Visited the rental firm on Tuesday. They hire out delivery vehicles by the month to bakeries, chemists and grocers, and now want a small driverless electric one: four wheels, no cab, using cycle lanes and quiet streets. Hirers' staff will treat it roughly. We would build 200 a year.

What they asked for:
- It carries 100 kg of goods, including four of their 600 x 400 x 320 mm crates at once.
- Gates and goods lifts limit it to 1.1 m wide, 2.1 m long and 1.5 m high, everything included. Empty, it may weigh 200 kg, for their tail lifts.
- 25 km/h, the limit of its permit class. It climbs a 12% depot ramp fully loaded and turns within a 3.5 m radius.
- 50 km between charges. There is no power where the vehicles stand, and nobody may have to lift more than 12 kg to get one back on the road. Customers must not be able to walk off with anything but their goods.
- The hold opens by itself within 7 seconds, reverses if it touches someone, and opens by hand if power fails. A child who climbs in must be able to get out.
- If power or control is lost, it stops and stays put, also on the ramp. There is a stop control within reach on each side.
- It shows the customer's name on its front.
- Dropped kerbs, brick paving, rain, road salt and a daily hose-down, from -10 to 40 °C.
- Their own workshop changes a damaged outer panel within an hour. It stocks 90/90-12 scooter tyres, so the vehicle must run on those.

They will pay a price that leaves us about 15,000 euros for parts and labour per vehicle. Processes and suppliers are open.

**Design reasoning**

**Crates between wheels**

The crate sets the width. With its 600 mm side across, a hold 640 mm wide outside fits between the rear tyres. These are 92 mm wide, so with the wheels' middles 890 mm apart I get 982 mm over the tyres. Two crates stand one behind the other and two high. The hold is about 1.12 m long inside, which leaves some 300 mm for loose parcels.

I size everything at the brief's limits: 200 kg empty plus 100 kg of goods, so 300 kg, or 0.75 kN on each wheel at rest if all share alike. But the goods' middle lies 910 mm behind the front axle. Even with the empty vehicle balanced midway, that puts 0.86 kN on each rear wheel. Batteries and hub motors add to it, so the axle loads must be added up from the pieces. For potholes I take 3 g.

A single front wheel would save a corner of suspension. With the loaded centre of gravity about 0.6 m up and 703 mm behind the front axle, though, the distance to the tipping line shrinks to some 260 mm. It would tip at 0.43 g, which is an 11 m bend at 25 km/h. Four wheels tip at about 0.74 g. At 25 km/h that is a 6.6 m bend, so the controller must slow down in good time and keep every bend below 0.35 g, less than half the tipping limit even with the front wheels moved in (see below).

A roof lid would be simple to seal, but the crates would stand 0.94 m below a 1.32 m edge. I choose a rear hatch hinged at the roof. Crates then slide in 379 mm above the road, on two aluminium tracks.

**Under the floor**

Two 1.4 kWh batteries of 9 kg each lie side by side under the hold. One battery of twice the size would weigh 18 kg and break the lifting limit. Rolling and air drag come to about 78 N, or 22 Wh/km. At 70% efficiency, and with 8 Wh/km for the electronics, that is 39 Wh/km, so 50 km takes 1.95 of the 2.8 kWh. The batteries slide out to the rear once the hatch is open. Since customers open that same hatch, a cam lock with the depot's key bars each one.

A central motor with a differential would cross the battery bay. Two bought hub motors leave it free. On the ramp each rear wheel needs (0.119 + 0.015) x 2,943 N x 0.2335 m / 2 = 46 N m, and the motors give 60 N m at peak. At 285 rpm the tyre runs at 25 km/h.

**A frame that lets the front wheels turn**

At full lock the front tyre's inner edge swings in to about 290 mm from the middle. The rails that carry the hold reach out to 310 mm, so they can't run on to the front. They stop behind the wheels, and one central spine of 80 x 60 x 2 mm steel tube goes forward to the suspension. A 3 g bump on the front axle bends it with 4.5 kN x 0.29 m = 1.3 kN m, about 125 MPa against 235. The fatigue of the outriggers' welds there has still to be worked out.

Box tube and laser-cut plates, welded, need no tools. At 200 a year and 15,000 euros each, that rules out castings.

**Wheels, steering and brakes**

In front, double wishbones on a plate box round the spine give 35 mm of travel each way. A bought coil-over stands on each lower arm. At the rear a bought rubber torsion unit lies under each rail and serves as spring, damper and pivot, so no damper stands up beside the hold. Its 10 mm S355 trailing arm carries the hub motor. A slot in the arm runs round a polyurethane buffer that ends the travel both ways.

I take 30 N m to turn each front wheel at standstill (0.8 x 0.75 kN x 50 mm). At full lock the inner wheel's lever shrinks to 47 mm and the outer one's is 94 mm, so the rack must push with about 960 N. On a 13.5 mm pinion the gearmotor's rated 12 N m give 890 N and its peak of 24 N m gives 1,780 N, so only the last degrees of lock at standstill need more than the rated torque. The rack's 42 mm each way turns the pinion 178 degrees each way, just under one turn in all. A single-turn magnetic sensor therefore always knows the angle, without homing.

All four wheels have 180 mm discs, worked by a bought electric master cylinder with two circuits. The rear calipers are also spring-applied and fall in when power goes. On the ramp each must hold 41 N m, which asks about 0.66 kN of clamping force (two pads, friction 0.4, 78 mm radius).

**Skin that can be replaced**

Injection moulds for panels this long would swallow the budget at this volume. The outer panels are 3 mm ASA, thermoformed and routed, silver above and black where kerbs and tyres hit. Most of the silver ones hang on a cage of 25 mm aluminium tube, bolted to the frame.

ASA grows about 72 millionths per degree more than aluminium. From the middle of a side panel to its end, 30 degrees make 2 mm. Tight screws along the panel would crack it, so a 3 mm thick elastic bead holds the sides, with two sleeved screws near the middle of each lower edge. The front panel, roof, nose and bumper are shorter and come off by their screws. In the last three these pass through steel sleeves, which leave the plastic room to grow. Behind a clear polycarbonate visor, four LED modules show the name in letters up to 39 mm high.

The hold is a rotationally moulded polyethylene tub on a plywood floor, so spilt goods and the hose stay out of the battery bay. Formed liners close the rear wheel housings for the same reason.

**The hatch**

A spindle strut and a gas strut lift it. When shut, the spindle has its shortest lever, 84 mm: 500 N gives 42 N m, against about 22 N m for a lid that I put at 10 kg. With the lid's weight farthest out, some 59 N m, the lever has grown to 154 mm and the two struts give 108 N m. Sensing edges on the lid's sides and foot, and behind the roof, reverse it. They don't cover the skin and handle, which swing out as it opens; there only the spindle's current shows a touch, and the force this takes must be measured. A key outside and a luminous handle inside pull the latch by cable.

**Wires and hoses**

Power runs under the floor through grommets, and most signal cables to the rear are tied to the cage. The motor cable, rear hose and parking-brake lead are tied close to the trailing arm's pivot, where they move least. The controller lies in a sealed aluminium tray on the front deck. Fuses are changed from below, without tools.

**Building and servicing**

The frame is welded and coated, then gets its suspension, wheel-housing liners and steering. Trays, battery docks and latch follow, then floor, tub and the deck with electronics and lamps. The welded cage is lowered over all this. Display, batteries, hatch and roof come next, then sides, nose and bumper, and the front panel with its visor. The wheels go on last.

**Against the brief**

- Crates: met as drawn. The tightest width is 609 mm, beside the inside handle, and the opening is 768 mm high over the tracks. Cold takes some 3 of the 9 mm to spare; if the tub's moulding tolerance needs more than the rest, the handle must go above the crates. The 100 kg enters the wheel loads above; tracks and floor bearers must still be calculated for it at 3 g.
- Size: length and height met, at 1,881 and 1,337 mm with handle and antenna. Width met with the wheels straight, at 998 mm; missed at full lock, where the front tyres swing out to about 1.16 m in all, so gates have to be taken straight. The front wheels must move in by 40 mm each (half of 1,160 - 1,100, and 10 mm for the tyres' tolerance), on shorter wishbones, which lowers the tipping limit to about 0.71 g.
- Mass: my budget is 150 kg. Adding up the pieces could give about 172 kg, still under 200. The first one must be weighed.
- Speed: to be tested. 285 rpm gives 25.1 km/h on an unloaded tyre, and a loaded one rolls slightly slower. Ramp: met on peak torque; the motors are rated for only 25 N m, so how long they can climb is to be tested, against a ramp length that we must ask the firm for.
- Turning: met. The outer tyre runs at about 2.8 m and the body's front corner at 3.0 m.
- Range: to be tested. Lifting limit: met, at 9 kg. Theft: the batteries are locked in, but missed for the tracks' four lashing rings, the batteries' wing screws and the fuses, which come out without tools. Rings and wing screws must be made captive, and the fuse lid must need a tool.
- Opening: to be tested. The drives' nominal speeds give 0.8 s for the latch and 4.8 s for the lid, but the spindle slows under load. Reversing, and opening by hand from outside and inside: to be tested.
- Stopping and holding on the ramp: to be tested. Stop controls: met, one at each rear corner, 940 mm high.
- Name on the front: met; legibility in sunlight is to be tested.
- Kerbs, salt, hose and temperature: to be tested.
- Panels within an hour: to be timed for front, roof, nose and bumper. Missed for sides, skirts and the hatch's skin, which are cut off with a wire and bonded again, so the adhesive has to cure. They too must hang on sleeved screws, with 5 mm of play each way at their ends (55 degrees of sun on a dark panel make 3.6 mm, and the cage stays cooler), and be timed. The skirts must also be screwed to the wheel-housing liners, to which they are now bonded. Missed too for the silver aluminium strip under the front panel, which is welded to the cage and must be screwed on.
- Tyres: met, with 90/90-12 on 12 x 2.15 rims.
- Cost: not costed; parts and labour must be priced before release. Box tube, laser-cut sheet, thermoformed panels and bought hub motors serve it.

Two weak spots remain. I estimate about 300 MPa at the edge of the trailing arm's slot in a 3 g bump with 0.75 kN on the wheel, so some 345 with 0.86 kN, against 355. That arm goes on the test rig first. It must be cut from S700MC, which has 680 MPa at 10 mm. The hatch needs 0.75 m of free space behind the vehicle, and its open edge hangs at about 1.87 m, with the latch's striker some 80 mm lower, where a tall person can hit it. It must open further, until both clear such a head; hinge, struts and opening time have to be worked out for that.

**Open points**

The model below has none of these changes yet.

- Holding up its release: speed in bends, arm steel, hatch opening, front wheels, screwed panels; also the calculations, tests and pricing still due above.
- Due before the first hire: captive rings and wing screws, fuse lid.

design.py (build123d, millimetres) builds the pieces and their assembly, and ends with product, the parts list, where each made piece names the folder of its shop programs. Its other words: bodies: what moves as one, the first standing still; joins: how the copies of a body hold; joints: a tree, each at 0 in the pose drawn; stops: copies that meet at the end of a range; loops: pins that close a linkage; couples: gears, screws, belts and cables; rolls: how it runs on the floor; springs: their two ends; cables: drawn only; order: each copy with the way it comes from, and how far; show: about six seconds of the product at work; along: threaded on before the wire is fixed; bends: pressed aside as the other moves; carries: the load of its use; yearly: how many are made in a year; spec: the ratings, loads, sizes and flows of such a product; drives: what moves each axis; tools: tool points with their payload; unit: two parts of one bought reducer or screw; tolerances: datums, sizes and fits that matter, by piece. Part 1 of 6:

FILE: design.py
"""Autonomous delivery vehicle. x runs across, y to the rear from the front axle, z up from the road."""
import functools
import math

from build123d import *


# ---------------------------------------------------------------- sizes
TYRE_R, WHEEL_X = 233.5, 445
WHEELBASE = 1200

# Silver body: one side profile runs from the lamps over the roof to the tail.
SKIN, BOND, GAP = 3, 0.12, 3  # formed wall, bond line, seam
BEAD, BEAD_W, SEAL_W, SEAL_T = 3, 6, 9, 4  # elastic bond between long panels and aluminium; foam beside it, before it is squeezed to the bead
CAGE_DEPTH = SKIN + BEAD
FRONT_Y, KNEE_Z, ROOF_Z, RAKE = -300, 998, 1320, 55
KNEE_R, BROW_R = 650, 400
PANEL_HOLE, PANEL_SLEEVE, SLEEVE_FLANGE = 13, 11, 1  # a flanged steel sleeve takes each screw's force and lets the plastic grow
TAIL_Y, TAIL_R = 1520, 180
PANEL_X, CROWN_X, CROWN = 377.5, 366, 12
RIM_X = PANEL_X + GAP
LAND_X = 392  # a flat land covers the hoop all round, and the shoulder starts at its outer edge
SHOULDER, SIDE_X = 1.42, 480  # the shoulder falls 1.42 for each 1 outward
LAND_DRAFT, LAND_DROP, CREASE_R = 1.2, 0.1, 10
SIDE_RINGS = [(412, 10), (441, 80), (459, 160), (469, 235), (475, 310), (478, 380), (SIDE_X, 450)]  # x, depth inside the profile
PANEL_FOOT_Z, PANEL_TOP_Y, PANEL_CORNER_R = 442, 290, 130
WINDOW_X, WINDOW_Z, WINDOW_TOP, WINDOW_R = 346, 1012, (135, 1297), (55, 20)
LAMP_X, LAMP_Z, LAMP_D, DISH_D, DISH_DEPTH = 256, 619, 104, 134, 9
VOICE_D, VOICE_X = 18, [-16.5 + 28.6 * i for i in range(6)]
BAY_X, BAY_Y, BAY_Z = 344, 0, (1036, 1157)  # the display's recess behind the visor
BAY_DRAFT, BEZEL_X, BEZEL_Z, BEZEL_Y = 5, 362, 996, 180
BEZEL_T, BEZEL_WASHER = 2, (4, 3)  # its wall; the sponge washers that press it to the cage, free and squeezed
MODULE_L, MODULE_H, MODULE_Z = 168, 60, 1094
POD_X, POD_Y, POD_Z, POD_H = (399, 432), -172, 1053, 54
READER_AT, ANTENNA_Y = (260, 716), 420
BELT_Z = 560
BELT_LINE = [(-268, 553), (-247, 582), (-205, 596), (-140, 580), (-10, BELT_Z)]  # y, z of the seam between silver and black
LID_FOOT_Z, LID_PROUD = 285, 3  # the skin ends a finger's room above the bumper, and stands off so that its pinch strips clear the hoops
LID_Y, LID_DEPTH = TAIL_Y + LID_PROUD, CAGE_DEPTH - LID_PROUD
TAIL_POD_X, TAIL_POD_Y, TAIL_POD_Z, TAIL_POD_SCREW_Z = (397, 449), 1518, (620, 888), (695, 805)
RANGER_Z, TAIL_LAMP_Z, REAR_EYE_Z, REAR_EYE_DIP, BUTTON_Z, KEY_Z = 645, 750, 860, 25, 940, 1010

# Black fairing
NOSE_PROUD, NOSE_ARC_X, NOSE_END_Y = 12, 300, -200
FLAT_Y = (380, 820)  # the skirt is flat between the arches
FAIRING_Z = (120, 482, 604)  # foot, where it starts to lean in, top
ARCH_FOOT = [(385, -305), (431, -266), (460, -200), (483, -100), (496, 30), (494, 190)]  # x, y round the front arch
ARCH_TOP = [(385, -303), (420, -257), (441, -200), (453, -100), (456, 30), (466, 190)]
REAR_FLARE = (496, 463)  # x at foot and top
NOSE_TOP = [(0, 436), (130, 438), (240, 443), (285, 449), (322, 465), (349, 482), (385, 519), (412, 551), (430, 576), (444, 600)]  # x, z
NOSE_LEDGE = [(0, 424), (130, 426), (240, 434), (290, 446), (340, 482), (400, 560), (470, 680)]  # x, z where its chamfer starts, on the plane LIP_Y
NOSE_EDGE = [(120, 136), (156, 150), (186, 161), (209, 181), (223, 203), (236, 244), (247, 296), (256, 336), (268, 361), (290, 376), (316, 387), (378, 411), (430, 436), (448, 455), (464, 484)]
NOSE_CREASE = [(120, 150), (172, 188), (198, 220), (215, 290), (229, 358), (240, 383), (261, 400), (298, 420), (351, 456), (400, 500), (470, 570)]  # on the plane LIP_Y
LIP_Y = -330
CHIN = [(-324, 183), (-262, 149)]  # y, z
CHIN_DRAFT = 3
ARCH_R, SILL = 289, [(RIM_X, 178), (SIDE_X, 255)]

# Steel frame of box tube
FRAME_Z, FRAME_H, FRAME_W, FRAME_WALL, FRAME_R = 195, 60, 40, 2, 4
FRAME_TOP, FRAME_MID = FRAME_Z + FRAME_H, FRAME_Z + FRAME_H / 2
SPINE_W, SPINE_FRONT, RAIL_X, FRAME_X = 80, -110, 290, 388
OUTRIGGER_Y, CROSS_Y, CROSS_WALL, TAIL_CROSS_Y = 310, (920, 1100), 1.5, 1496
FOOT_BOLT_X, FOOT_T = (320, 346), 12
PILOT = 3.8  # for 4.8 tapping screws
RIVNUT_D, FOOT_NUT_D = 9, 11  # M6 and M8 rivet nuts
TRAY_SCREWS = [(x, y) for x in (-RAIL_X, 0, RAIL_X) for y in (370, 620, 870)]
SPLASH_T, SPLASH_SCREW_X, SPLASH_SCREW_Y = 1, (-150, 150), 1290
BEARER_X, BEARER_Y, BEARER_L, BEARER_TOP, BEARER_FLANGE = RAIL_X - 14, 870, 1050, 348, 26
BEARER_SCREW_Y = (400, 640, 1100, 1340)
BEARER_WINDOW_Y, BEARER_WINDOW_Z = [BEARER_Y + 130 * k for k in (-3, -2, -1, 0, 1, 2, 3)], 302
FLOOR_T, FLOOR_HOLE, FLOOR_SCREW_Y, FLOOR_FLANGE = 9, 12, (440, BEARER_Y, 1300), 7
FLOOR_SCREWS = [(x, y) for x in (-BEARER_X + 14, BEARER_X - 14) for y in FLOOR_SCREW_Y]
FLOOR_WINDOW, FLOOR_WINDOW_X, SLAT_PITCH = (205, 90, 25), 137, 125  # width, length, corner radius; the slats between them span from bearer to bearer
WINDOW_D, GLAND_D = 54, 32
WALL_T, DECK_Z, WALL_X = 1.5, 537, 462
WALL_Y = OUTRIGGER_Y - FRAME_W / 2
WALL_SCREW_X, WALL_GLAND = (90, 240), (90, 300)

# Front suspension; pivots and balls are x, z
BOX_Y, BOX_T, BOX_Z = 86, 3, (142, 400)
WEB_T, WEB_ENDS = 1.5, ((112, 168), (92, 306))
LOWER_PIVOT, LOWER_L, LOWER_DROOP, LOWER_T = (130, 158), 264, 6, 5
UPPER_PIVOT, UPPER_L, UPPER_T = (105, 322), 255, 6
CASTER_Y = 32  # the upper ball lies behind the axle: 9 degrees of caster and 20 of trail
BUMP = 7.6  # degrees of the lower arm for 35 at the wheel
SLEEVE_D, SLEEVE_BORE, BUSH_D, BUSH_SEAT, ARM_HALF = 22, 14.8, 16, 22, 78
PIN_D, PIN_PLAY, PIN_THREAD = 14, 0.06, 20
EYE_D, EYE_H, JOINT_D, BALL_D, BALL_SINK, STUD_SEAT = 40, 16, 30, 18, 9, 20
SOCKET_RING = (28.6, 36.5, 1.5)  # DIN 471, 30
HOSE_TIES = [(x, -72) for x in (76, -76)]
DAMPER_FOOT, DAMPER_TOP, DAMPER_EYE_W = (147, 20), (125, 372), 24  # the foot is along and above the lower arm
DAMPER_FORK = DAMPER_EYE_W + 0.3  # between the welded lugs, and between the towers
SPRING_SEATS, BUFFER_TIP = (90, 215), 160
KNUCKLE_X, KNUCKLE_W, LUG_T, STEER_T = (388, 422), 44, 12, 8
STEER_SCREWS, CALIPER_SCREWS = [(403, -11), (403, 11)], [(405, TYRE_R - 25), (405, TYRE_R + 25)]
STEER_THREAD, CALIPER_THREAD, DISC_THREAD = 25, 14, 11  # depths
DOWEL_D, DOWEL_L, DOWEL_SEAT, DOWEL_GRIP = 12, 13, 6, 0.03  # ring dowels round the steering arm's screws
DOWEL_HOLE, DOWEL_POSITION = 12.06, 0.04  # their reamed holes in the arm; the position tolerance there and in the knuckle
STEER_WASHER = (8.4, 21, 4)  # DIN 7349, hardened: it bridges the dowel's hole
TIE_END = (330, CASTER_Y + 90)  # x, y: gives 33 degrees on the inner wheel and 26 on the outer

# Hubs and wheels; lengths run outward from the wheel's plane
WHEEL_FACE, WHEEL_PCD, WHEEL_BORE, WHEEL_T = 23, 90, 52, 10
DISC_D, DISC_T, DISC_PCD, DISC_BORE, DISC_FACE = 180, 2.8, 64, 50, -10
BEARING, BEARING_GRIP = (20, 42, 12), 0.03  # 6004, in a seat of P7, which still grips when the aluminium hub is hot
BEARING_AT, HUB_ENDS = (-18, 16), (-19, 37)
CAP_GROOVE = (43.2, 32, 34)  # diameter, from, to
TREAD_BLOCKS = 64

# Steering
RACK_Y, RACK_D, RACK_HALF, RACK_TRAVEL = TIE_END[1], 20, 122, 42
RACK_Z = UPPER_PIVOT[1]
RACK_VENT = 0.6  # depth of the flat along the rack's top, over which air passes through the bushes from one bellows to the other
MODULE, PINION_TEETH, BACKLASH = 1.5, 18, 0.12
PINION_R, RACK_PITCH_LINE = MODULE * PINION_TEETH / 2, RACK_D / 2 - MODULE
PINION_Y = RACK_Y + RACK_PITCH_LINE + PINION_R
HOUSING_X, HOUSING_H, HOUSING_BACK, HOUSING_NOSE, RACK_BUSH_D = 50, 50, 142, 30, 25
PINION_BEARING, PINION_RING = (20, 32, 7), (19, 24.5, 1.2)  # 6804, in a seat of N7; DIN 471, 20
PINION_GRIP = 0.02
PINION_BORE = PINION_BEARING[1] - PINION_GRIP
BUSH_SCREW_X, BUSH_GROOVE = 41, (23, 6)  # a set screw stands in each bush's groove: diameter, width
HOUSING_SCREWS = [(x, RACK_Z + dz) for x in (-41, 41) for dz in (-19, 19)]
MOTOR_SCREWS = [(x, PINION_Y + dy) for x in (-22, 22) for dy in (-22, 22)]
SENSOR_HALF, SENSOR_SCREWS, SENSOR_SOCKET = 19.5, [(-15, -15), (15, 15)], 11.5
CUP_HALF, CUP_WALL, CUP_DEPTH, CUP_FLANGE, CUP_GLAND, CUP_GASKET = 23, 2.5, 27, (29, 4), (9, 17), (1, 0.8)  # the sensor's cover; its gasket free and squeezed
CUP_SCREWS = [(x, y) for x in (-24.5, 24.5) for y in (-24.5, 24.5)]
CUFF_GROOVE, CUFF_SEAT = (28.6, 4, 7), (21, 29)  # the bellows' seats: diameter, from and to on the bush; from and to on the inner joint's stud
RACK_BALL_X = RACK_HALF + 12
RACK_BORE, RACK_THREAD, HOUSING_THREAD, TIE_FLATS, TIE_THREAD = RACK_D + 0.15, 17, 7.5, 14, 24
JOINT_REACH = 34  # from a ball to the tie rod's locknut

# Rear axle; y, z
AXLE_X, AXLE_SQUARE, CORE_SQUARE, PAD_T = (234, 354), 55, 34, 8
AXLE_PIVOT = (1015, FRAME_Z - PAD_T - AXLE_SQUARE / 2)
PAD_BOLTS = [(x, AXLE_PIVOT[0] + dy) for x in (255, 340) for dy in (-42, 42)]
WIND_UP = 18  # degrees that the empty vehicle's weight twists the rubber
ARM_X, ARM_T, ARM_SWING = 364, 10, (-WIND_UP - 2, 12)  # the arm droops past the rubber's rest, so it goes on to the free core
ARM_HEEL = (190, -8, 50)  # the arm's lower corner, from the pivot, and its radius: the web between it and the slot carries the wheel
CLAMP_T, CLAMP_WALL, CLAMP_PLAY, CLAMP_SLIT = 25, 10, 0.03, 3  # the arm's slit hub, which a bolt draws tight on the core
CLAMP_X, CLAMP_BOLT, CLAMP_EARS = ARM_X + (ARM_T - CLAMP_T) / 2, 26, (37, 24)  # the bolt's distance from the pivot; the ears' reach and half height
STOP_PIN, STOP_D, STOP_WALL = (1140, FRAME_MID), 25, 4
STOP_RING, STOP_RING_L, STOP_PLAY, STOP_SQUEEZE = 46, 24, 3, 4  # the buffer on the pin, its room in the slot, and its squeeze at full bump
MOTOR_CABLE_D, HOSE_D, PARKING_LEAD_D, MOTOR_TIE, MOTOR_TIE_LOOP = 8, 6, 4, (1045, 240), 15  # all three are tied near the pivot, where the arm moves least
REAR_CALIPER_SCREWS = [(-30, 78), (30, 78)]
MOTOR_DISC_FACE, MOTOR_AXLE, MOTOR_STUD = -46, (22, 16), 35  # the axle's diameter and flats; how far it stands in from the arm's face

# Rear wheel housings
WELL_X, WELL_Y, WELL_Z = (RAIL_X + FRAME_W / 2, 323, 490), (908, 1470), (198, 527)  # x on the rail, beside the tub and at the mouth; y and z at the mouth
WELL_T, WELL_R, WELL_DRAFT, WELL_STEP_Z, WELL_FLANGE = 1.5, 220, 3, (350, 376), (24, 32)  # the flange ahead and above, and behind
WELL_SCREWS, WELL_PIN_HOLE, WELL_GLAND = [(y, FRAME_MID) for y in (950, 1260, 1425)], 34, (346, 280)
WELL_LANES = {MOTOR_CABLE_D: -7, HOSE_D: 2.5, PARKING_LEAD_D: 9.5}  # each line's height in the housing's gland
BEARER_LANES, BEARER_GLAND = {MOTOR_CABLE_D: -7, HOSE_D: 8}, 3  # the same in the bearer's, and the window that it sits in

# Aluminium cage
TUBE, TUBE_WALL, TUBE_R, HOOP_X, HOOP_FOOT_Z = 25, 1.5, 3, 376.5, 490
TUBE_TOP = ROOF_Z - CAGE_DEPTH
KNEE_X, KNEE_TOP, KNEE_T = 336, 630, 5  # the gusset of each rear leg
STAY_Y, STAY_T = (620, 870, 1448), 2
STRIP_FOOT_Z, EDGE_W, EDGE_LIP, EDGE_FREE = 542, 10, 10, 8.2  # where beads and seals start; the room for the sensing edge behind the roof; the width and free height of the seal's lip
ROOF_TUBE_Y, ROOF_SCREW_X = (OUTRIGGER_Y, 770, 1180), (-300, 300)
DECK_SCREW_Y, CLIP_SCREW, NOSE_CLIP_SCREW, NOSE_CLIP_T = (-225, 0, 240), (418, -178), (408, -218), 12
WAIST_Z, TIE_Y, TIE_HOLE, TIE_LOOP = 652, (370, 660, 950), 6.5, 18
DISPLAY_BAR_Y, DISPLAY_BAR_Z, GUSSET_T = BAY_Y + BEZEL_T, 1052, 6  # y of the bar's front face
BEZEL_TAB, BEZEL_TAB_T = (322, 1139), 3  # x, z of the bezel's upper screws
MOUNT_W, MOUNT_T, MOUNT_DROP = (50, 30), 4, 6  # the cameras' bracket: width at the bar and at its tips, thickness, and its face's depth under the apron
CAMERA_STEM, CAMERA_NECK, CAMERA_HOLE = (12, 10), 16, 20  # thread and flats; the neck passes through the bezel without touching it
HOOK_X, CLEAT_X, CLEAT_T, CLEAT_REACH = 200, 280, 2, 80
BUMPER_SCREW_X = (-333, 333)

# Hold and lid; y, z
TUB_X, TUB_Y, TUB_Z, TUB_R, TUB_WALL = 320, (345, 1475), (BEARER_TOP + FLOOR_T, 1160), 34, 3
TUB_RIB_Y, TUB_RIB_Z = (550, 760, 980, 1190, 1390), (560, 760, 960)
TUB_RIB = FLOOR_FLANGE - 1  # the tracks stand on the floor's sleeves, clear of the ribs, so that the tub can grow
HINGE, STRUT_ROOT, STRUT_TIP, LID_OPEN = (1260, 1276), (1252, 1116), (1500, 665), 110
STRUT_TRAVEL = 275  # the struts' whole stroke: they end the lid's opening, and have some left when it is shut
ACCESS_D = 22  # holes in the tub for a socket on the struts' nuts
HANDLE_X, HANDLE_HOLE = 60, 15
TRACK_Y, TRACK_W, TRACK_H, TRACK_BASE, TRACK_PITCH, RING_NOTCHES = (375, 1460), 34, 12, 3, 25.3, (1.5, 8.5)
JOURNAL_D, JOURNAL_PLAY, BOLT_BORE, HINGE_SEAT = 12, 0.06, 8.2, 14
TUB_HOLES = (19, 19, 14)  # round the floor's sleeves: the tub is fast near its rim and grows toward the front
SEAL_FREE, RELEASE_AT = 15.5, (1262, 980)  # the bulb is squeezed to 11
HINGE_T, LID_RIB_X, LID_RIB_T, STRUT_X, STRUT_EYE_W = 6, 326, 6, 345, 14
LINER_Y, LINER_T, LINER_Z, LINER_FLANGE = 1487, 0.8, (290, 1172), 14
RIB_NECK, SPINDLE_TIE = 45, (1250, 1195)  # the rib's depth round the lid's bend; the tie of the spindle's lead on the hinge plate
PINCH_W, FOOT_EDGE, WEATHER_LIP = 6, (10, 25, 6), (6, 7.5)  # the soft foot's thickness, height and grip on the skin; the lip's width and free height
CLAW_AT, STRIKER_AT, CLAW_OPEN = (1435, 305), (1460, 305), 48
LATCH_Y, LATCH_FOOT, LATCH_BRACKET = (CLAW_AT[0] - 32, CLAW_AT[0] + 14), 6, (44, 3)  # the bracket's half width and thickness
LATCH_SCREWS = [(x, y) for x in (-27, 27) for y in (LATCH_Y[0] + 8, LATCH_Y[1] - 8)]
LID_TUBE_Z = (STRIKER_AT[1], 1158)
LID_BUFFER_AT, LID_BUFFER, LID_BUFFER_SQUEEZE = (RAIL_X, LID_TUBE_Z[0]), (20, 15, 18), 0.5  # x, z; diameter, height and stud; under the latch's pull

# Batteries and electrics; x, y
DOCK_X, DOCK_W, DOCK_T, DOCK_Y = 146, 200, 2, (973, 1478)
DOCK_PLAY = 0.5  # each side of the battery; less than its plug has, so the dock guides and carries it
DOCK_SCREWS = [(x, y) for x in (-50, 50) for y in (CROSS_Y[1], TAIL_CROSS_Y)]
BATTERY_Y, DOCK_PLUG_Y, WING_Y = (1013, 1443), 993, 1465
KEEPER_Y, KEEPER_T = 1050, 3
LOCK_POST_Y, LOCK_POST_T, LOCK_AT, LOCK_BARREL = 1466, 5, (265, 326), (19, 16)  # the post's rear face; x, z of a cam lock in the usual 19 x 16 double-D hole
CAM, CAM_SQUARE, CAM_GAP = (38, 18, 4), 8, 1.5  # reach, width and thickness; it stands this far behind the battery
LOCK_L = LOCK_POST_Y - BATTERY_Y[1] - CAM_GAP - CAM[2]
UNITS = {  # place on the undertray, then width, length, height
    "inverter": ([(155, 770), (-155, 770)], (110, 170, 50)),
    "converter": ([(-200, 540)], (80, 130, 40)),
    "steering driver": ([(-95, 450)], (70, 100, 30)),
    "fuse box": ([(205, 540)], (70, 150, 40)),
    "contactor": ([(100, 440)], (56, 56, 62)),
    "pack switch": ([(95, 585)], (70, 100, 35)),
    "backup battery": ([(-90, 595)], (56, 80, 60))}
FUSE_LID = (56, 124, 16)  # it stands out under the tray
COMPUTER_AT, COMPUTER = (190, 110), (130, 180, 55)
CONTROLLER_AT, CASE, CASE_T, BOARD, BOARD_Z = (-150, 80), (220, 156, 56), 1.5, (200, 110), 8
CASE_RIM, CASE_GASKET, COVER_T, ENTRY, ENTRY_Z = 17, (3, 2), 2, (190, 16), 34  # the gasket free and squeezed; the cable entries' windows
COVER_SCREWS = [(s * x, s * y) for s in (1, -1) for x, y in [*[(x, CASE[1] / 2 + 9) for x in (-105, 0, 105)], (CASE[0] / 2 + 9, 0)]]
BOARD_SCREWS = [(x, y) for x in (-95, 0, 95) for y in (-50, 50)]
CASE_SCREWS, CASE_WASHER_T, LIMITER_D = [(x, y) for x in (-80, 80) for y in (-64, 64)], 1.5, 8
SOCKETS = {  # on the controller's rear and front edge: x, y and the diameter of the lead
    **{name: (x, 45, d) for name, x, d in (("Supply", -82, 6), ("Steering angle", -68, 3), ("Right stop button", -54, 5), ("Contactor", -41, 4), ("Right parking brake", -30, 4), ("Right tail lamp", -16, 4),
                                           ("Pinch strips", 11, 3), ("Latch", 23.5, 4), ("Left parking brake", 35.5, 4), ("Left tail lamp", 47.5, 4), ("Left stop button", 62, 5), ("Spindle", 79, 5))},
    **{name: (x, -45, d) for name, x, d in (("Right headlamp", -78, 4), ("Right marker", -62, 3), ("Drives CAN", -42, 4), ("Display", -22, 5),
                                            ("Card reader", 18, 4), ("Computer CAN", 38, 4), ("Left marker", 60, 3), ("Left headlamp", 76, 4))}}
BRAKE_UNIT = (70, 130, 70)
DECK_GLAND = (-110, 240)
LAMP_BAR_Y, LAMP_BAR_T, LAMP_PCD, LAMP_BAR_SCREWS = -268, 2, 120, [(x, -244) for x in (-330, -130, 130, 330)]
LAMP_BAR_WINDOWS = [(-180, -65, -64, 66), (-40, 170, 30, 66), (-40, 170, -64, -30)]  # x from and to; height over the lamps from and to
SPEAKER_X = (VOICE_X[0] + VOICE_X[-1]) / 2
SPEAKER_SCREWS = [(SPEAKER_X + dx, LAMP_Z) for dx in (-100, 100)]
CLEARANCE = {3: 3.4, 4: 4.5, 5: 5.5, 6: 6.6, 8: 9, 10: 11, 4.8: 5.5}
CLINCH_HOLE = {3: 4.2, 4: 5.4, 6: 8.7, 8: 10.5}


# ---------------------------------------------------------------- features
CUT, KEEP = Mode.SUBTRACT, Mode.INTERSECT
X, Y, Z = Vector(1, 0, 0), Vector(0, 1, 0), Vector(0, 0, 1)
SIDES = (1, -1)


def tan(degrees):
    return math.tan(math.radians(degrees))


def polar(radius, degrees, centre=(0, 0)):
    return centre[0] + radius * math.cos(math.radians(degrees)), centre[1] + radius * math.sin(math.radians(degrees))


def ring_of(count, diameter, first=0):
    return [polar(diameter / 2, first + 360 * i / count) for i in range(count)]


def both_sides(points):
    """A half outline and its mirror image, as one run of points."""
    return [(-p[0], *p[1:]) for p in reversed(points) if p[0]] + list(points)


def front(y):
    """The plane at y whose sketches are drawn in x and z; depths run toward the front."""
    return Plane.XZ.offset(-y)


def side(x):
    """The plane at x whose sketches are drawn in y and z."""
    return Plane.YZ.offset(x)


def level(z):
    return Plane.XY.offset(z)


def outline(plane, corners):
    """A sketch through corners (u, v) or (u, v, radius)."""
    ends = []
    for before, corner, after in zip(corners[-1:] + corners[:-1], corners, corners[1:] + corners[:1]):
        p, radius = Vector(*corner[:2]), corner[2] if len(corner) > 2 else 0
        a, b = (Vector(*before[:2]) - p).normalized(), (Vector(*after[:2]) - p).normalized()
        half = math.radians(a.get_angle(b)) / 2
        run = radius / math.tan(half)
        ends.append((p + a * run, p + (a + b).normalized() * (radius / math.sin(half) - radius) if radius else None, p + b * run))
    with BuildSketch(plane) as sketch:
        with BuildLine():
            for (start, middle, end), following in zip(ends, ends[1:] + ends[:1]):
                if middle is not None:
                    ThreePointArc(start, middle, end)
                if (following[0] - end).length > 1e-6:
                    Line(end, following[0])
        make_face()
    return sketch.sketch


def curved_outline(plane, *runs):
    """A sketch of splines (lists of points) and single corners, joined by straight lines."""
    runs = [run if isinstance(run, list) else [run] for run in runs]
    with BuildSketch(plane) as sketch:
        with BuildLine():
            for run, following in zip(runs, runs[1:] + runs[:1]):
                if len(run) > 1:
                    Spline(*run)
                Line(run[-1], following[0])
        make_face()
    return sketch.sketch


def rectangle(u0, u1, v0, v1, radius=0):
    return [(u0, v0, radius), (u1, v0, radius), (u1, v1, radius), (u0, v1, radius)]


def pad(plane, corners, depth, mode=Mode.ADD):
    extrude(outline(plane, corners), amount=depth, dir=plane.z_dir, mode=mode)


def block(x0, x1, y0, y1, z0, z1, radius=0, mode=Mode.ADD):
    pad(level(z0), rectangle(x0, x1, y0, y1, radius), z1 - z0, mode)


def rounds(plane, centres, diameter, depth, mode=Mode.ADD):
    with BuildSketch(plane) as sketch:
        with Locations(*centres):
            Circle(diameter / 2)
    extrude(sketch.sketch, amount=depth, dir=plane.z_dir, mode=mode)


def holes(plane, centres, diameter, depth):
    rounds(plane, centres, diameter, depth, CUT)


def flatted(plane, centre, sizes, depth, play=0.0, mode=Mode.ADD):
    """A round with two flats, which can't turn in its hole; sizes are its diameter and its width over the flats."""
    with BuildSketch(plane) as section:
        with Locations(centre):
            Circle(sizes[0] / 2 + play)
            Rectangle(sizes[1] + 2 * play, 2 * sizes[0], mode=KEEP)
    extrude(section.sketch, amount=depth, dir=plane.z_dir, mode=mode)


def turned(profile, plane=Plane.XY, mode=Mode.ADD):
    """Revolves corners (radius, height) about the plane's normal."""
    section = Plane(plane.origin, plane.x_dir, -plane.y_dir)
    revolve(outline(section, profile), Axis(plane.origin, plane.z_dir), mode=mode)


def folded(plane, line, thickness, radius, depth):
    """A bent sheet, from its middle line and its inner bend radius."""
    points, left, right = [Vector(*p) for p in line], [], []
    ways = [(b - a).normalized() for a, b in zip(points, points[1:])]
    for p, before, after in zip(points, ways[:1] + ways, ways + ways[-1:]):
        turn = before.cross(after).Z
        shift = Z.cross(before + after) * (thickness / 2 / (1 + before.dot(after)))
        inner, outer = (radius, radius + thickness) if abs(turn) > 1e-6 else (0, 0)
        left.append(((p + shift).X, (p + shift).Y, inner if turn > 0 else outer))
        right.append(((p - shift).X, (p - shift).Y, outer if turn > 0 else inner))
    pad(plane, left + right[::-1], depth)


def box_tube(plane, centre, width, height, wall, radius, length):
    u, v = centre
    for inset, mode in ((0, Mode.ADD), (wall, CUT)):
        pad(plane, rectangle(u - width / 2 + inset, u + width / 2 - inset, v - height / 2 + inset, v + height / 2 - inset, radius - inset), length, mode)


def hexagon(flats, z0, z1, mode=Mode.ADD):
    pad(level(z0), ring_of(6, flats / math.cos(math.pi / 6)), z1 - z0, mode)


def ring(inner, outer, z0, z1, chamfer=0.0):
    """The section of a ring or, with no inner diameter, of a pin."""
    r, big = inner / 2, outer / 2
    return [(r, z0), (big - chamfer, z0), (big, z0 + chamfer), (big, z1 - chamfer), (big - chamfer, z1), (r, z1)] if chamfer else rectangle(r, big, z0, z1)


def mirrored(values):
    return [s * v for s in SIDES for v in values]


# ---------------------------------------------------------------- body forms
# Each form is solid; given a depth, it lies that far inside the skin.
def profile(depth, shift=0, tail=TAIL_Y, radii=None):
    """The side profile's corners in y and z."""
    knee_r, brow_r, tail_r = radii or (KNEE_R - depth, BROW_R - depth, TAIL_R - depth)
    y, top = FRONT_Y + depth + shift, ROOF_Z - depth
    knee = KNEE_Z - depth * tan(RAKE / 2)
    return [(y, 100), (y, knee, knee_r), (y + (top - knee) * tan(RAKE), top, brow_r), (tail - depth, top, tail_r), (tail - depth, 100)]


def creases(solid, least=8):
    """The edges at which faces meet at an angle."""
    found = []
    for edge in solid.edges():
        faces = [f for f in solid.faces() if any(edge.is_same(e) for e in f.edges())]
        if len(faces) == 2 and faces[0].normal_at(edge @ 0.5).get_angle(faces[1].normal_at(edge @ 0.5)) > least:
            found.append(edge)
    return found


CROWN_R = (CROWN_X ** 2 + CROWN ** 2) / (2 * CROWN)
CROWN_CENTRE_Y = FRONT_Y - CROWN + CROWN_R


def crown_y(x, proud=0):
    return CROWN_CENTRE_Y - math.sqrt((CROWN_R + proud) ** 2 - x ** 2)


@functools.cache
def front_form(depth):
    """The crowned front, with a flat land at each side that lies on the hoop."""
    with BuildPart() as form:
        stations = [CROWN_X * k / 2 for k in range(-2, 3)]
        loft([outline(side(x), profile(depth, crown_y(x) - FRONT_Y, 700)) for x in stations])
        for s in SIDES:
            pad(side(s * CROWN_X), profile(depth, tail=700), s * 40)
    return form.part


@functools.cache
def shoulder_form(depth):
    """The bonding land and the broad chamfer that run round the side."""
    land_x = LAND_X - depth * math.tan(math.atan(SHOULDER) / 2)
    low = depth + LAND_DROP
    rows = [(land_x - 32, low - 32 * tan(LAND_DRAFT)), (land_x, low), (SIDE_X + 12, low + (SIDE_X + 12 - land_x) * SHOULDER)]
    with BuildPart() as form:
        loft([outline(side(x), profile(d)) for x, d in rows], ruled=True)
        fillet([e for e in form.edges().filter_by_position(Axis.X, land_x - 0.1, land_x + 0.1) if e.center().Z > 200], CREASE_R - depth)
    return form.part


@functools.cache
def side_form(depth):
    with BuildPart() as form:
        rings = [(RIM_X - 10, -70), *SIDE_RINGS]
        sketches = [outline(side(x - depth * (1.05 if x < 465 else 1)), profile(d, tail=2400, radii=(KNEE_R - d, BROW_R - 0.55 * d, 0))) for x, d in rings]
        loft(sketches)
        add(shoulder_form(depth), mode=KEEP)
        block(0, 600, -600, 2000, 0, 470, mode=CUT)
        fillet([e for e in creases(form.part) if e.center().X > 410 and e.center().Z > 480], 1.5 * CREASE_R - depth)
    return form.part


def fairing_plan(share, depth):
    """The fairing's plan at a share of its lean: a crowned front, the front arch, a flat, the rear arch."""
    rise = FAIRING_Z[2] - FAIRING_Z[1]
    z, lean, rate = FAIRING_Z[1] + share * rise, share ** 2, 2 * share / rise
    moves = [Vector(*top) - Vector(*foot) for foot, top in zip(ARCH_FOOT, ARCH_TOP)]
    start, flat_x = (NOSE_ARC_X, crown_y(NOSE_ARC_X, NOSE_PROUD - depth)), SIDE_X - depth
    chain, points = [Vector(*start), *[Vector(*foot) + move * lean for foot, move in zip(ARCH_FOOT, moves)], Vector(SIDE_X, FLAT_Y[0])], []
    for before, p, after, move in zip(chain, chain[1:], chain[2:], moves):
        along = ((p - before).normalized() + (after - p).normalized()).normalized()
        outward = Vector(along.Y, -along.X)
        points.append(p - outward * depth * math.hypot(1, move.dot(outward) * rate))
    tuck = REAR_FLARE[1] - REAR_FLARE[0]
    flare = REAR_FLARE[0] + tuck * lean - depth * math.hypot(1, tuck * rate)
    with BuildSketch(level(z)) as plan:
        with BuildLine():
            ThreePointArc((-start[0], start[1]), (0, crown_y(0, NOSE_PROUD - depth)), start)
            for s in SIDES:
                Spline((s * start[0], start[1]), *[(s * p.X, p.Y) for p in points], (s * flat_x, FLAT_Y[0]), tangents=[(s, NOSE_ARC_X / CROWN_R), (0, 1)], tangent_scalars=(1, 1))
                Line((s * flat_x, FLAT_Y[0]), (s * flat_x, FLAT_Y[1]))
                Spline((s * flat_x, FLAT_Y[1]), (s * flare, WHEELBASE - 100), tangents=[(0, 1), (0, 1)], tangent_scalars=(1, 1))
                Line((s * flare, WHEELBASE - 100), (s * flare, TAIL_Y + 40))
            Line((flare, TAIL_Y + 40), (-flare, TAIL_Y + 40))
        make_face()
    return plan.sketch


@functools.cache
def fairing_form(depth):
    with BuildPart() as form:
        loft([fairing_plan(share, depth) for share in (0, 0.5, 1)])
        extrude(fairing_plan(0, depth), amount=FAIRING_Z[1] - FAIRING_Z[0], dir=-Z)
    return form.part


CHIN_PLANE = Plane((0, *CHIN[1]), X, (0, tan(CHIN_DRAFT), 1))
CHIN_SCREWS = [(x, 38) for x in (-70, 0, 70)]


@functools.cache
def nose_form(depth):
    """The nose, with chamfers along its top ledge, its wheel cut-outs and its chin."""
    with BuildPart() as form:
        add(fairing_form(depth))
        block(-600, 600, NOSE_END_Y + 20, 2000, 0, 700, mode=CUT)
        ledge = curved_outline(front(LIP_Y + depth * math.sqrt(2)), both_sides(NOSE_LEDGE), (600, 900), (-600, 900))
        extrude(ledge, amount=300, dir=(0, 1, 1), both=True, mode=CUT)
        for s in SIDES:
            lip = curved_outline(front(LIP_Y + depth * 1.27), [(s * x, z) for x, z in NOSE_CREASE], (s * 700, 570), (s * 700, 0), (s * 120, 0))
            extrude(lip, amount=330, dir=(s, 1, -1), mode=CUT)
        (y0, z0), (y1, z1) = CHIN
        split(bisect_by=Plane((0, y0, z0), X, (0, z0 - z1, y1 - y0)).offset(depth), keep=Keep.TOP)
        split(bisect_by=CHIN_PLANE.offset(depth), keep=Keep.TOP)
        fillet([e for e in creases(form.part) if e.center().Y < NOSE_END_Y - 30 and e.center().Z < 590], CREASE_R - 1 - depth)
    return form.part


def nose_trim():
    edge = [(-x, z) for x, z in NOSE_EDGE]
    with BuildPart() as trim:
        top = NOSE_TOP[-1][1]
        extrude(curved_outline(front(NOSE_END_Y), NOSE_EDGE, (480, NOSE_EDGE[-1][1]), (480, top), both_sides(NOSE_TOP)[::-1], (-480, top), (-480, NOSE_EDGE[-1][1]), edge[::-1]), amount=200, dir=-Y)
    return trim.part


def make_nose():
    with BuildPart() as nose:
        add(nose_form(0))
        add(nose_form(SKIN), mode=CUT)
        add(nose_trim(), mode=KEEP)
        block(-600, 600, -400, 0, BELT_LINE[2][1] - 1, 700, mode=CUT)
        holes(CHIN_PLANE.offset(-2), CHIN_SCREWS, PANEL_HOLE, 8)
    return nose.part


@functools.cache
def skirt_form(depth):
    with BuildPart() as form:
        add(fairing_form(depth))
        block(-600, RIM_X - 15, -500, 2000, 0, 700, mode=CUT)
        block(0, 600, -500, NOSE_END_Y - 20, 0, 700, mode=CUT)
        land_x = LAND_X - depth * math.tan(math.atan(SHOULDER) / 2)
        tail = TAIL_Y - depth - LAND_DROP
        pad(level(0), [(land_x - 32, tail + 32 * tan(LAND_DRAFT)), (land_x, tail, CREASE_R - depth), (land_x + 150, tail - 150 * SHOULDER), (600, 1700), (land_x - 32, 1700)], 700, CUT)
        (x0, z0), (x1, z1) = SILL
        split(bisect_by=Plane((x0, 0, z0), Y, (z0 - z1, 0, x1 - x0)).offset(depth), keep=Keep.TOP)
        fillet([e for e in creases(form.part) if e.center().X > 470 and e.center().Y > NOSE_END_Y and e.center().Z < 590], 1.5 * CREASE_R - depth)
    return form.part


def belt_line(lift):
    """The seam between silver and black, from the front corner to the tail."""
    (a, b, peak, c, d) = [(y, z + lift) for y, z in BELT_LINE]
    return [(FRONT_Y - 10, 518 + lift), a, (*b, 40), (*peak, 30), (*c, 300), (*d, 600), (TAIL_Y + 20, d[1])]


def skirt_trim():
    with BuildPart() as trim:
        pad(side(RIM_X), [*belt_line(0), (TAIL_Y + 20, 150), (FRONT_Y - 10, 150)], 140)
        holes(side(RIM_X), [(WHEELBASE, TYRE_R)], 2 * ARCH_R, 140)
        pad(side(RIM_X), [(-260, 100), (-260, 440), (-130, TYRE_R + ARCH_R, 260), (285, TYRE_R + ARCH_R, 280), (285, 100)], 140, CUT)
        block(0, 600, -400, NOSE_END_Y + 1.5, 0, 700, mode=CUT)
    return trim.part


RIB_Y, RIB_SCREW_Z = (410, 790), (290, 535, 585)
SKIRT_SCREWS = [(y, z) for y in RIB_Y for z in RIB_SCREW_Z[:2]]
SIDE_SCREWS = [(y, RIB_SCREW_Z[2]) for y in RIB_Y]


@functools.cache
def make_left_skirt():
    with BuildPart() as skirt:
        add(skirt_form(0))
        add(skirt_form(SKIN), mode=CUT)
        add(skirt_trim(), mode=KEEP)
        holes(side(SIDE_X + 2), SKIRT_SCREWS, PANEL_HOLE, -8)
    return skirt.part


def make_right_skirt():
    with BuildPart() as skirt:
        mirror(make_left_skirt(), Plane.YZ)
    return skirt.part


def side_trim():
    with BuildPart() as trim:
        pad(side(RIM_X), [*belt_line(GAP), (TAIL_Y + 20, ROOF_Z + 20), (FRONT_Y - 10, ROOF_Z + 20)], 140)
    return trim.part


POD_EYE_X = POD_X[1] - 11
KNEE_CENTRE = (FRONT_Y + KNEE_R, KNEE_Z - KNEE_R * tan(RAKE / 2))
POD_RADIUS = KNEE_R - (POD_EYE_X - LAND_X) * SHOULDER
POD_RISE = math.asin((POD_Z - KNEE_CENTRE[1]) / POD_RADIUS)
POD_LEAD = Plane((POD_EYE_X, KNEE_CENTRE[0] - POD_RADIUS * math.cos(POD_RISE), POD_Z), z_dir=(SHOULDER, -math.cos(POD_RISE), math.sin(POD_RISE)))
MARKER_AT = (POD_Y + 31, POD_Z)


def rear_shoulder(out, z):
    """A place on the side's rear chamfer."""
    return Plane((LAND_X + out, TAIL_Y - LAND_DROP - out * SHOULDER, z), Z, (SHOULDER, 1, 0))


TAIL_LEAD, BUTTON_PLANE, KEY_PLANE = rear_shoulder(36, TAIL_LAMP_Z), rear_shoulder(36, BUTTON_Z), rear_shoulder(36, KEY_Z)
TAIL_POD_SEATS = [rear_shoulder(30, z) for z in TAIL_POD_SCREW_Z]
TAIL_FITTING_X = sum(TAIL_POD_X) / 2


@functools.cache
def side_shell():
    with BuildPart() as shell:
        add(side_form(0))
        add(side_form(SKIN), mode=CUT)
        add(side_trim(), mode=KEEP)
        holes(side(SIDE_X + 2), SIDE_SCREWS, PANEL_HOLE, -8)
        holes(POD_LEAD.offset(2), [(0, 0)], 20, -8)
        holes(TAIL_LEAD.offset(2), [(0, 0)], 20, -8)
        for seat in TAIL_POD_SEATS:
            holes(seat.offset(2), [(0, 0)], RIVNUT_D, -8)
        for seat in (BUTTON_PLANE, KEY_PLANE):
            holes(seat.offset(2), [(0, 0)], 22.5, -8)  # 22 mm panel fitting, IEC 60947-5-1
    return shell.part


def make_left_side():
    with BuildPart() as panel:
        add(side_shell())
    return panel.part


def make_right_side():
    with BuildPart() as panel:
        mirror(side_shell(), Plane.YZ)
        holes(side(-SIDE_X - 2), [READER_AT], 16.5, 8)
    return panel.part


def chord(low, high):
    """The plane through two points of the side profile on which a formed panel lies."""
    return Plane((0, *low), X, (0, low[1] - high[1], high[0] - low[0]))


PANEL_PLANE = chord((FRONT_Y - CROWN, PANEL_FOOT_Z), (PANEL_TOP_Y, ROOF_Z))
TO_PANEL = PANEL_PLANE.location.inverse()
DISH_Y = crown_y(LAMP_X) + DISH_DEPTH


@functools.cache
def front_panel_form(depth):
    """The front with its two blended lamp dishes."""
    slope = DISH_DEPTH / (DISH_D - LAMP_D) * 2
    sink = depth * math.hypot(1, slope)
    with BuildPart() as form:
        add(front_form(depth))
        for s in SIDES:
            floor = Plane((s * LAMP_X, DISH_Y + sink, LAMP_Z), Z, -Y)
            turned([(0, -6 * slope), (LAMP_D / 2 - 6, -6 * slope), (LAMP_D / 2 + 40, 40 * slope), (0, 40 * slope)], floor, CUT)
        dishes = form.faces().filter_by(GeomType.CONE)
        fillet([e for face in dishes for e in face.edges() if e.geom_type == GeomType.BSPLINE], 26 - depth)
    return TO_PANEL * form.part


def front_panel_trim():
    low, high = [PANEL_PLANE.to_local_coords(Vector(0, *p)).Y for p in ((-207, WINDOW_Z), WINDOW_TOP)]
    pull = PANEL_PLANE.z_dir
    with BuildPart() as trim:
        foot = [(PANEL_X, 2000), (-PANEL_X, 2000), (-PANEL_X, PANEL_FOOT_Z + 14, PANEL_CORNER_R), (0, PANEL_FOOT_Z - 4), (PANEL_X, PANEL_FOOT_Z + 14, PANEL_CORNER_R)]
        extrude(TO_PANEL * outline(front(crown_y(330)), foot), amount=1500, dir=Z, both=True)
        block(-500, 500, -100, 1500, 0, 400, mode=KEEP)
        pad(level(0), [(-WINDOW_X, low + 6, WINDOW_R[0]), (0, low - 3, 9000), (WINDOW_X, low + 6, WINDOW_R[0]), (WINDOW_X, high - 4, WINDOW_R[1]), (0, high + 8, 8000), (-WINDOW_X, high - 4, WINDOW_R[1])], 400, CUT)
        with BuildSketch(front(DISH_Y)) as openings:
            with Locations((-LAMP_X, LAMP_Z), (LAMP_X, LAMP_Z)):
                Circle(LAMP_D / 2)
        extrude(TO_PANEL * openings.sketch, amount=400, dir=Z, both=True, mode=CUT)
    return trim.part


def make_front_panel():
    with BuildPart() as panel:
        add(front_panel_form(0))
        add(front_panel_form(SKIN), mode=CUT)
        add(front_panel_trim(), mode=KEEP)
        holes(Plane(TO_PANEL * front(FRONT_Y).location), [(x, LAMP_Z) for x in VOICE_X], VOICE_D, 20)
    return panel.part


VISOR_PLANE = chord((-222, 992), (215, 1313))
VISOR_DEPTH = SKIN + BOND


def visor_form(depth):
    return VISOR_PLANE.location.inverse() * front_form(VISOR_DEPTH + depth)


def make_visor():
    with BuildPart() as visor:
        add(visor_form(0))
        add(visor_form(SKIN), mode=CUT)
        block(-BEZEL_X, BEZEL_X, 8, 530, 0, 200, mode=KEEP)
    return visor.part


BEZEL_DEPTH = VISOR_DEPTH + SKIN + 2
BEZEL_SCREWS = [(x, DISPLAY_BAR_Z) for x in ROOF_SCREW_X] + both_sides([BEZEL_TAB])
APRON_PLANE = Plane((0, BAY_Y, BAY_Z[0]), X, (0, -tan(BAY_DRAFT), 1))
DOME_Z, EYE_AT = BAY_Z[1] - 16, (0, -135)
MODULE_X = [MODULE_L * (i - 1.5) for i in range(4)]
MODULE_SCREWS = [(x + dx, MODULE_Z) for x in MODULE_X for dx in (-65, 65)]


@functools.cache
def bezel_form(depth):
    """Lies behind the visor; the recess holds the display, and two cameras stand through its walls."""
    reach = 260
    with BuildPart() as form:
        add(front_form(BEZEL_DEPTH + depth))
        x, low, high = BAY_X + depth, BAY_Z[0] - depth * (1 - tan(BAY_DRAFT)), BAY_Z[1] + depth * (1 - tan(BAY_DRAFT))
        wider, higher = reach * tan(LAND_DRAFT), reach * tan(BAY_DRAFT)
        loft([outline(front(BAY_Y + depth), rectangle(-x, x, low, high, 10 + depth)),
              outline(front(BAY_Y + depth - reach), rectangle(-x - wider, x + wider, low - higher, high + higher, 10 + depth))], ruled=True, mode=CUT)
        fillet(form.edges().filter_by_position(Axis.Y, BAY_Y + depth - 0.1, BAY_Y + depth + 0.1), 5 + depth)
        fillet([e for e in creases(form.part) if abs(e.center().X) < BEZEL_X and BEZEL_Z < e.center().Z < 1250 and e.center().Y < 50], 9 - depth)
    return form.part


def make_display_bezel():
    with BuildPart() as bezel:
        add(bezel_form(0))
        add(bezel_form(BEZEL_T), mode=CUT)
        block(-BEZEL_X, BEZEL_X, -400, BEZEL_Y, BEZEL_Z, 1400, mode=KEEP)
        holes(front(BAY_Y + 5), MODULE_SCREWS, 3.4, 7)
        holes(front(BAY_Y + 5), [(x, MODULE_Z) for x in MODULE_X], 24, 7)  # for the modules' plugs
        holes(front(BAY_Y + 5), BEZEL_SCREWS, PANEL_HOLE, 7)
        holes(front(BAY_Y + 5), [(0, DOME_Z)], CAMERA_HOLE, 7)
        holes(APRON_PLANE.offset(1), [EYE_AT], CAMERA_HOLE, -5)
    return bezel.part


SILL_PROUD = 0.75

def make_front_sill():
    """The strip under the front panel, whose lower edge the nose hides."""
    seam = 3.5
    with BuildPart() as sill:
        with BuildSketch(level(380)):
            with Locations((0, CROWN_CENTRE_Y - SILL_PROUD)):
                Circle(CROWN_R)
                Circle(CROWN_R - SKIN, mode=CUT)
        extrude(amount=200)
        pad(front(FRONT_Y + 20), both_sides([(300, 404, 60), (PANEL_X, 470), (PANEL_X, 541)]), 50, KEEP)
        pad(front(FRONT_Y + 20), both_sides([(0, PANEL_FOOT_Z - 6, 4000), (PANEL_X + seam, PANEL_FOOT_Z + 14 - seam, PANEL_CORNER_R + seam), (PANEL_X + seam, 700)]), 50, CUT)
    return sill.part


def make_sill_packer():
    """Stands the sill off the hoop as far as the panels"""
    with BuildPart() as packer:
        pad(front(FRONT_Y + CAGE_DEPTH), rectangle(-5, 5, HOOP_FOOT_Z + 2, HOOP_FOOT_Z + 32, 1), BEAD)
    return packer.part


@functools.cache
def make_left_pod():
    x0, x1 = POD_X
    with BuildPart() as pod:
        pad(front(POD_Y + 110), [(x0 + 8, POD_Z - POD_H / 2, 16), (x1, POD_Z - POD_H / 2, 3), (x1, POD_Z + POD_H / 2, 3), (x0 - 2, POD_Z + POD_H / 2, 12), (x0 - 1, POD_Z - 6, 30)], 110)
        fillet(pod.faces().sort_by(Axis.Y)[0].edges(), 2)
        add(shoulder_form(-BOND), mode=CUT)
        holes(front(POD_Y), [(POD_EYE_X, POD_Z)], 14, -90)  # camera
        holes(side(x1), [MARKER_AT], 8, -11)  # marker's lead
    return pod.part


def make_right_pod():
    with BuildPart() as pod:
        mirror(make_left_pod(), Plane.YZ)
    return pod.part


@functools.cache
def make_left_tail_pod():
    """Turns lamp, camera and ranger straight to the rear, beside the lid"""
    (x0, x1), (z0, z1), y = TAIL_POD_X, TAIL_POD_Z, TAIL_POD_Y
    with BuildPart() as pod:
        pad(front(y), rectangle(x0, x1, z0, z1, 14), 90)
        pad(front(y - SKIN), rectangle(x0 + SKIN, x1 - SKIN, z0 + SKIN, z1 - SKIN, 14 - SKIN), 90, CUT)
        for seat in TAIL_POD_SEATS:
            rounds(seat.offset(-1), [(0, 0)], 26, 45)
        pad(front(y), rectangle(x0, x1, z0, z1, 14), 90, KEEP)
        split(bisect_by=TAIL_LEAD, keep=Keep.TOP)
        for seat in TAIL_POD_SEATS:
            holes(seat, [(0, 0)], PANEL_HOLE, SKIN)
            holes(seat.offset(SKIN), [(0, 0)], 21, 45)
        holes(front(y), [(TAIL_FITTING_X, z) for z in (RANGER_Z, TAIL_LAMP_Z, REAR_EYE_Z)], 16.5, SKIN)
        holes(level(z0), [(TAIL_FITTING_X + 6, y - 22)], 4, SKIN)  # drain
    return pod.part


def make_right_tail_pod():
    with BuildPart() as pod:
        mirror(make_left_tail_pod(), Plane.YZ)
    return pod.part


# ---------------------------------------------------------------- frame
def frame_tube(plane, centre, length, width=FRAME_W, wall=FRAME_WALL):
    box_tube(plane, (centre, FRAME_MID), width, FRAME_H, wall, FRAME_R, length)


def top_seats(spots, diameter=RIVNUT_D):
    holes(level(FRAME_TOP), spots, diameter, -FRAME_WALL - 1)


def bottom_seats(spots):
    holes(level(FRAME_Z), spots, RIVNUT_D, FRAME_WALL + 1)


SPINE_Y = (SPINE_FRONT, CROSS_Y[0] - FRAME_W / 2)
RAIL_Y = (OUTRIGGER_Y + FRAME_W / 2, TAIL_CROSS_Y - FRAME_W / 2)
CROSS_X = RAIL_X - FRAME_W / 2
RIB_FOOT_Z = (FRAME_MID - 13, FRAME_MID + 13)
CENTRE_BEARER_X = RAIL_X - BEARER_X


def make_spine():
    with BuildPart() as spine:
        frame_tube(front(SPINE_Y[1]), 0, SPINE_Y[1] - SPINE_Y[0], SPINE_W)
        top_seats([(CENTRE_BEARER_X, y) for y in BEARER_SCREW_Y[:2]])
        bottom_seats([spot for spot in TRAY_SCREWS if spot[0] == 0])
    return spine.part


def make_outrigger():
    with BuildPart() as outrigger:
        frame_tube(side(SPINE_W / 2), 0, FRAME_X - SPINE_W / 2)
        holes(level(FRAME_Z), [(x, 0) for x in FOOT_BOLT_X], FOOT_NUT_D, FRAME_H)
        holes(front(-FRAME_W / 2), [(x, FRAME_MID) for x in WALL_SCREW_X], RIVNUT_D, -FRAME_WALL - 1)
    return outrigger.part


def make_rail():
    with BuildPart() as rail:
        frame_tube(front(RAIL_Y[1]), 0, RAIL_Y[1] - RAIL_Y[0])
        top_seats([(0, y) for y in BEARER_SCREW_Y])
        bottom_seats([(0, y) for x, y in TRAY_SCREWS if x == 0] + [(0, SPLASH_SCREW_Y)])
        holes(side(-FRAME_W / 2), [(y, z) for y in RIB_Y for z in RIB_FOOT_Z] + WELL_SCREWS, RIVNUT_D, FRAME_W)
        holes(side(-FRAME_W / 2), [MOTOR_TIE], TIE_HOLE, FRAME_W)
        holes(side(-FRAME_W / 2), [STOP_PIN], STOP_D + 0.2, FRAME_W)
    return rail.part


DOCK_SCREW_X = mirrored([DOCK_X - 50, DOCK_X + 50])
SPLASH_SCREWS = [*[(x, y) for x in SPLASH_SCREW_X for y in (CROSS_Y[0] + FRAME_W / 4, CROSS_Y[1] + FRAME_W / 4, TAIL_CROSS_Y)], *both_sides([(RAIL_X, SPLASH_SCREW_Y)])]


def make_cross_member():
    with BuildPart() as member:
        frame_tube(side(-CROSS_X), 0, 2 * CROSS_X, wall=CROSS_WALL)
        top_seats([(x, 0) for x in (CENTRE_BEARER_X, *DOCK_SCREW_X)])
        bottom_seats([(x, FRAME_W / 4) for x in SPLASH_SCREW_X])
    return member.part


def make_tail_member():
    with BuildPart() as member:
        frame_tube(side(-FRAME_X), 0, 2 * FRAME_X)
        top_seats([(x, 0) for x in DOCK_SCREW_X])
        bottom_seats([(x, 0) for x in SPLASH_SCREW_X])
        holes(level(FRAME_Z), [(x, 0) for x in mirrored(FOOT_BOLT_X)], FOOT_NUT_D, FRAME_H)
        holes(front(FRAME_W / 2), [(x, FRAME_MID) for x in BUMPER_SCREW_X], RIVNUT_D, FRAME_WALL + 1)
    return member.part


def make_latch_bracket():
    """A channel on the tail member's front face; its cheeks take the moment of the latch's pull."""
    (half, t), tip, root = LATCH_BRACKET, LATCH_Y[0] - 5, RAIL_Y[1]
    foot = FRAME_Z + FRAME_R + 2
    with BuildPart() as bracket:
        folded(front(root), both_sides([(half - t / 2, FRAME_TOP - t / 2), (half - t / 2, foot)]), t, t, root - tip)
        pad(side(-half), [(tip, foot), (root - 14, foot), (tip, FRAME_TOP - 18)], 2 * half, CUT)
        block(-14, 14, tip + 12, root - 14, FRAME_TOP - t, FRAME_TOP, 10, CUT)
        holes(level(FRAME_TOP), LATCH_SCREWS, CLINCH_HOLE[6], -t)
    return bracket.part


def make_lock_post():
    """Stands on the end of a rail, with a battery's lock and one of the lid's buffers."""
    (x, z), face = LOCK_AT, front(LOCK_POST_T / 2)
    with BuildPart() as post:
        pad(face, [(RAIL_X - 15, FRAME_TOP), (RAIL_X + 15, FRAME_TOP), (RAIL_X + 15, z - 10, 15), (x + 10, z + 17, 15), (x - 17, z + 17, 15), (x - 17, z - 12, 15), (RAIL_X - 15, z - 40, 15)], LOCK_POST_T)
        flatted(face, LOCK_AT, LOCK_BARREL, LOCK_POST_T, 0.15, CUT)
        holes(face, [LID_BUFFER_AT], 6, LOCK_POST_T)
    return post.part


def make_bulkhead():
    """Carries the four wishbone pivots; the rear one also carries the rack."""
    (lx, lz), (ux, uz) = LOWER_PIVOT, UPPER_PIVOT
    with BuildPart() as plate:
        pad(front(BOX_T), both_sides([(lx + 16, BOX_Z[0], 8), (lx + 16, lz + 14, 20), (ux + 5, 250, 60), (ux + 17, uz, 60), (ux - 5, BOX_Z[1])]), BOX_T)
        pad(front(BOX_T), rectangle(-SPINE_W / 2 - 0.15, SPINE_W / 2 + 0.15, FRAME_Z - 0.15, FRAME_TOP + 0.15, FRAME_R), BOX_T, CUT)
        holes(front(BOX_T), both_sides([LOWER_PIVOT, UPPER_PIVOT]), 8.3, BOX_T)
        holes(front(BOX_T), HOUSING_SCREWS, CLINCH_HOLE[6], BOX_T)
        holes(front(BOX_T), both_sides([(78, 228)]), 40, BOX_T)
        for z in (BOX_Z[0] + 26, BOX_Z[1] - 27):
            pad(front(BOX_T), rectangle(-55, 55, z - 13, z + 13, 12), BOX_T, CUT)
    return plate.part
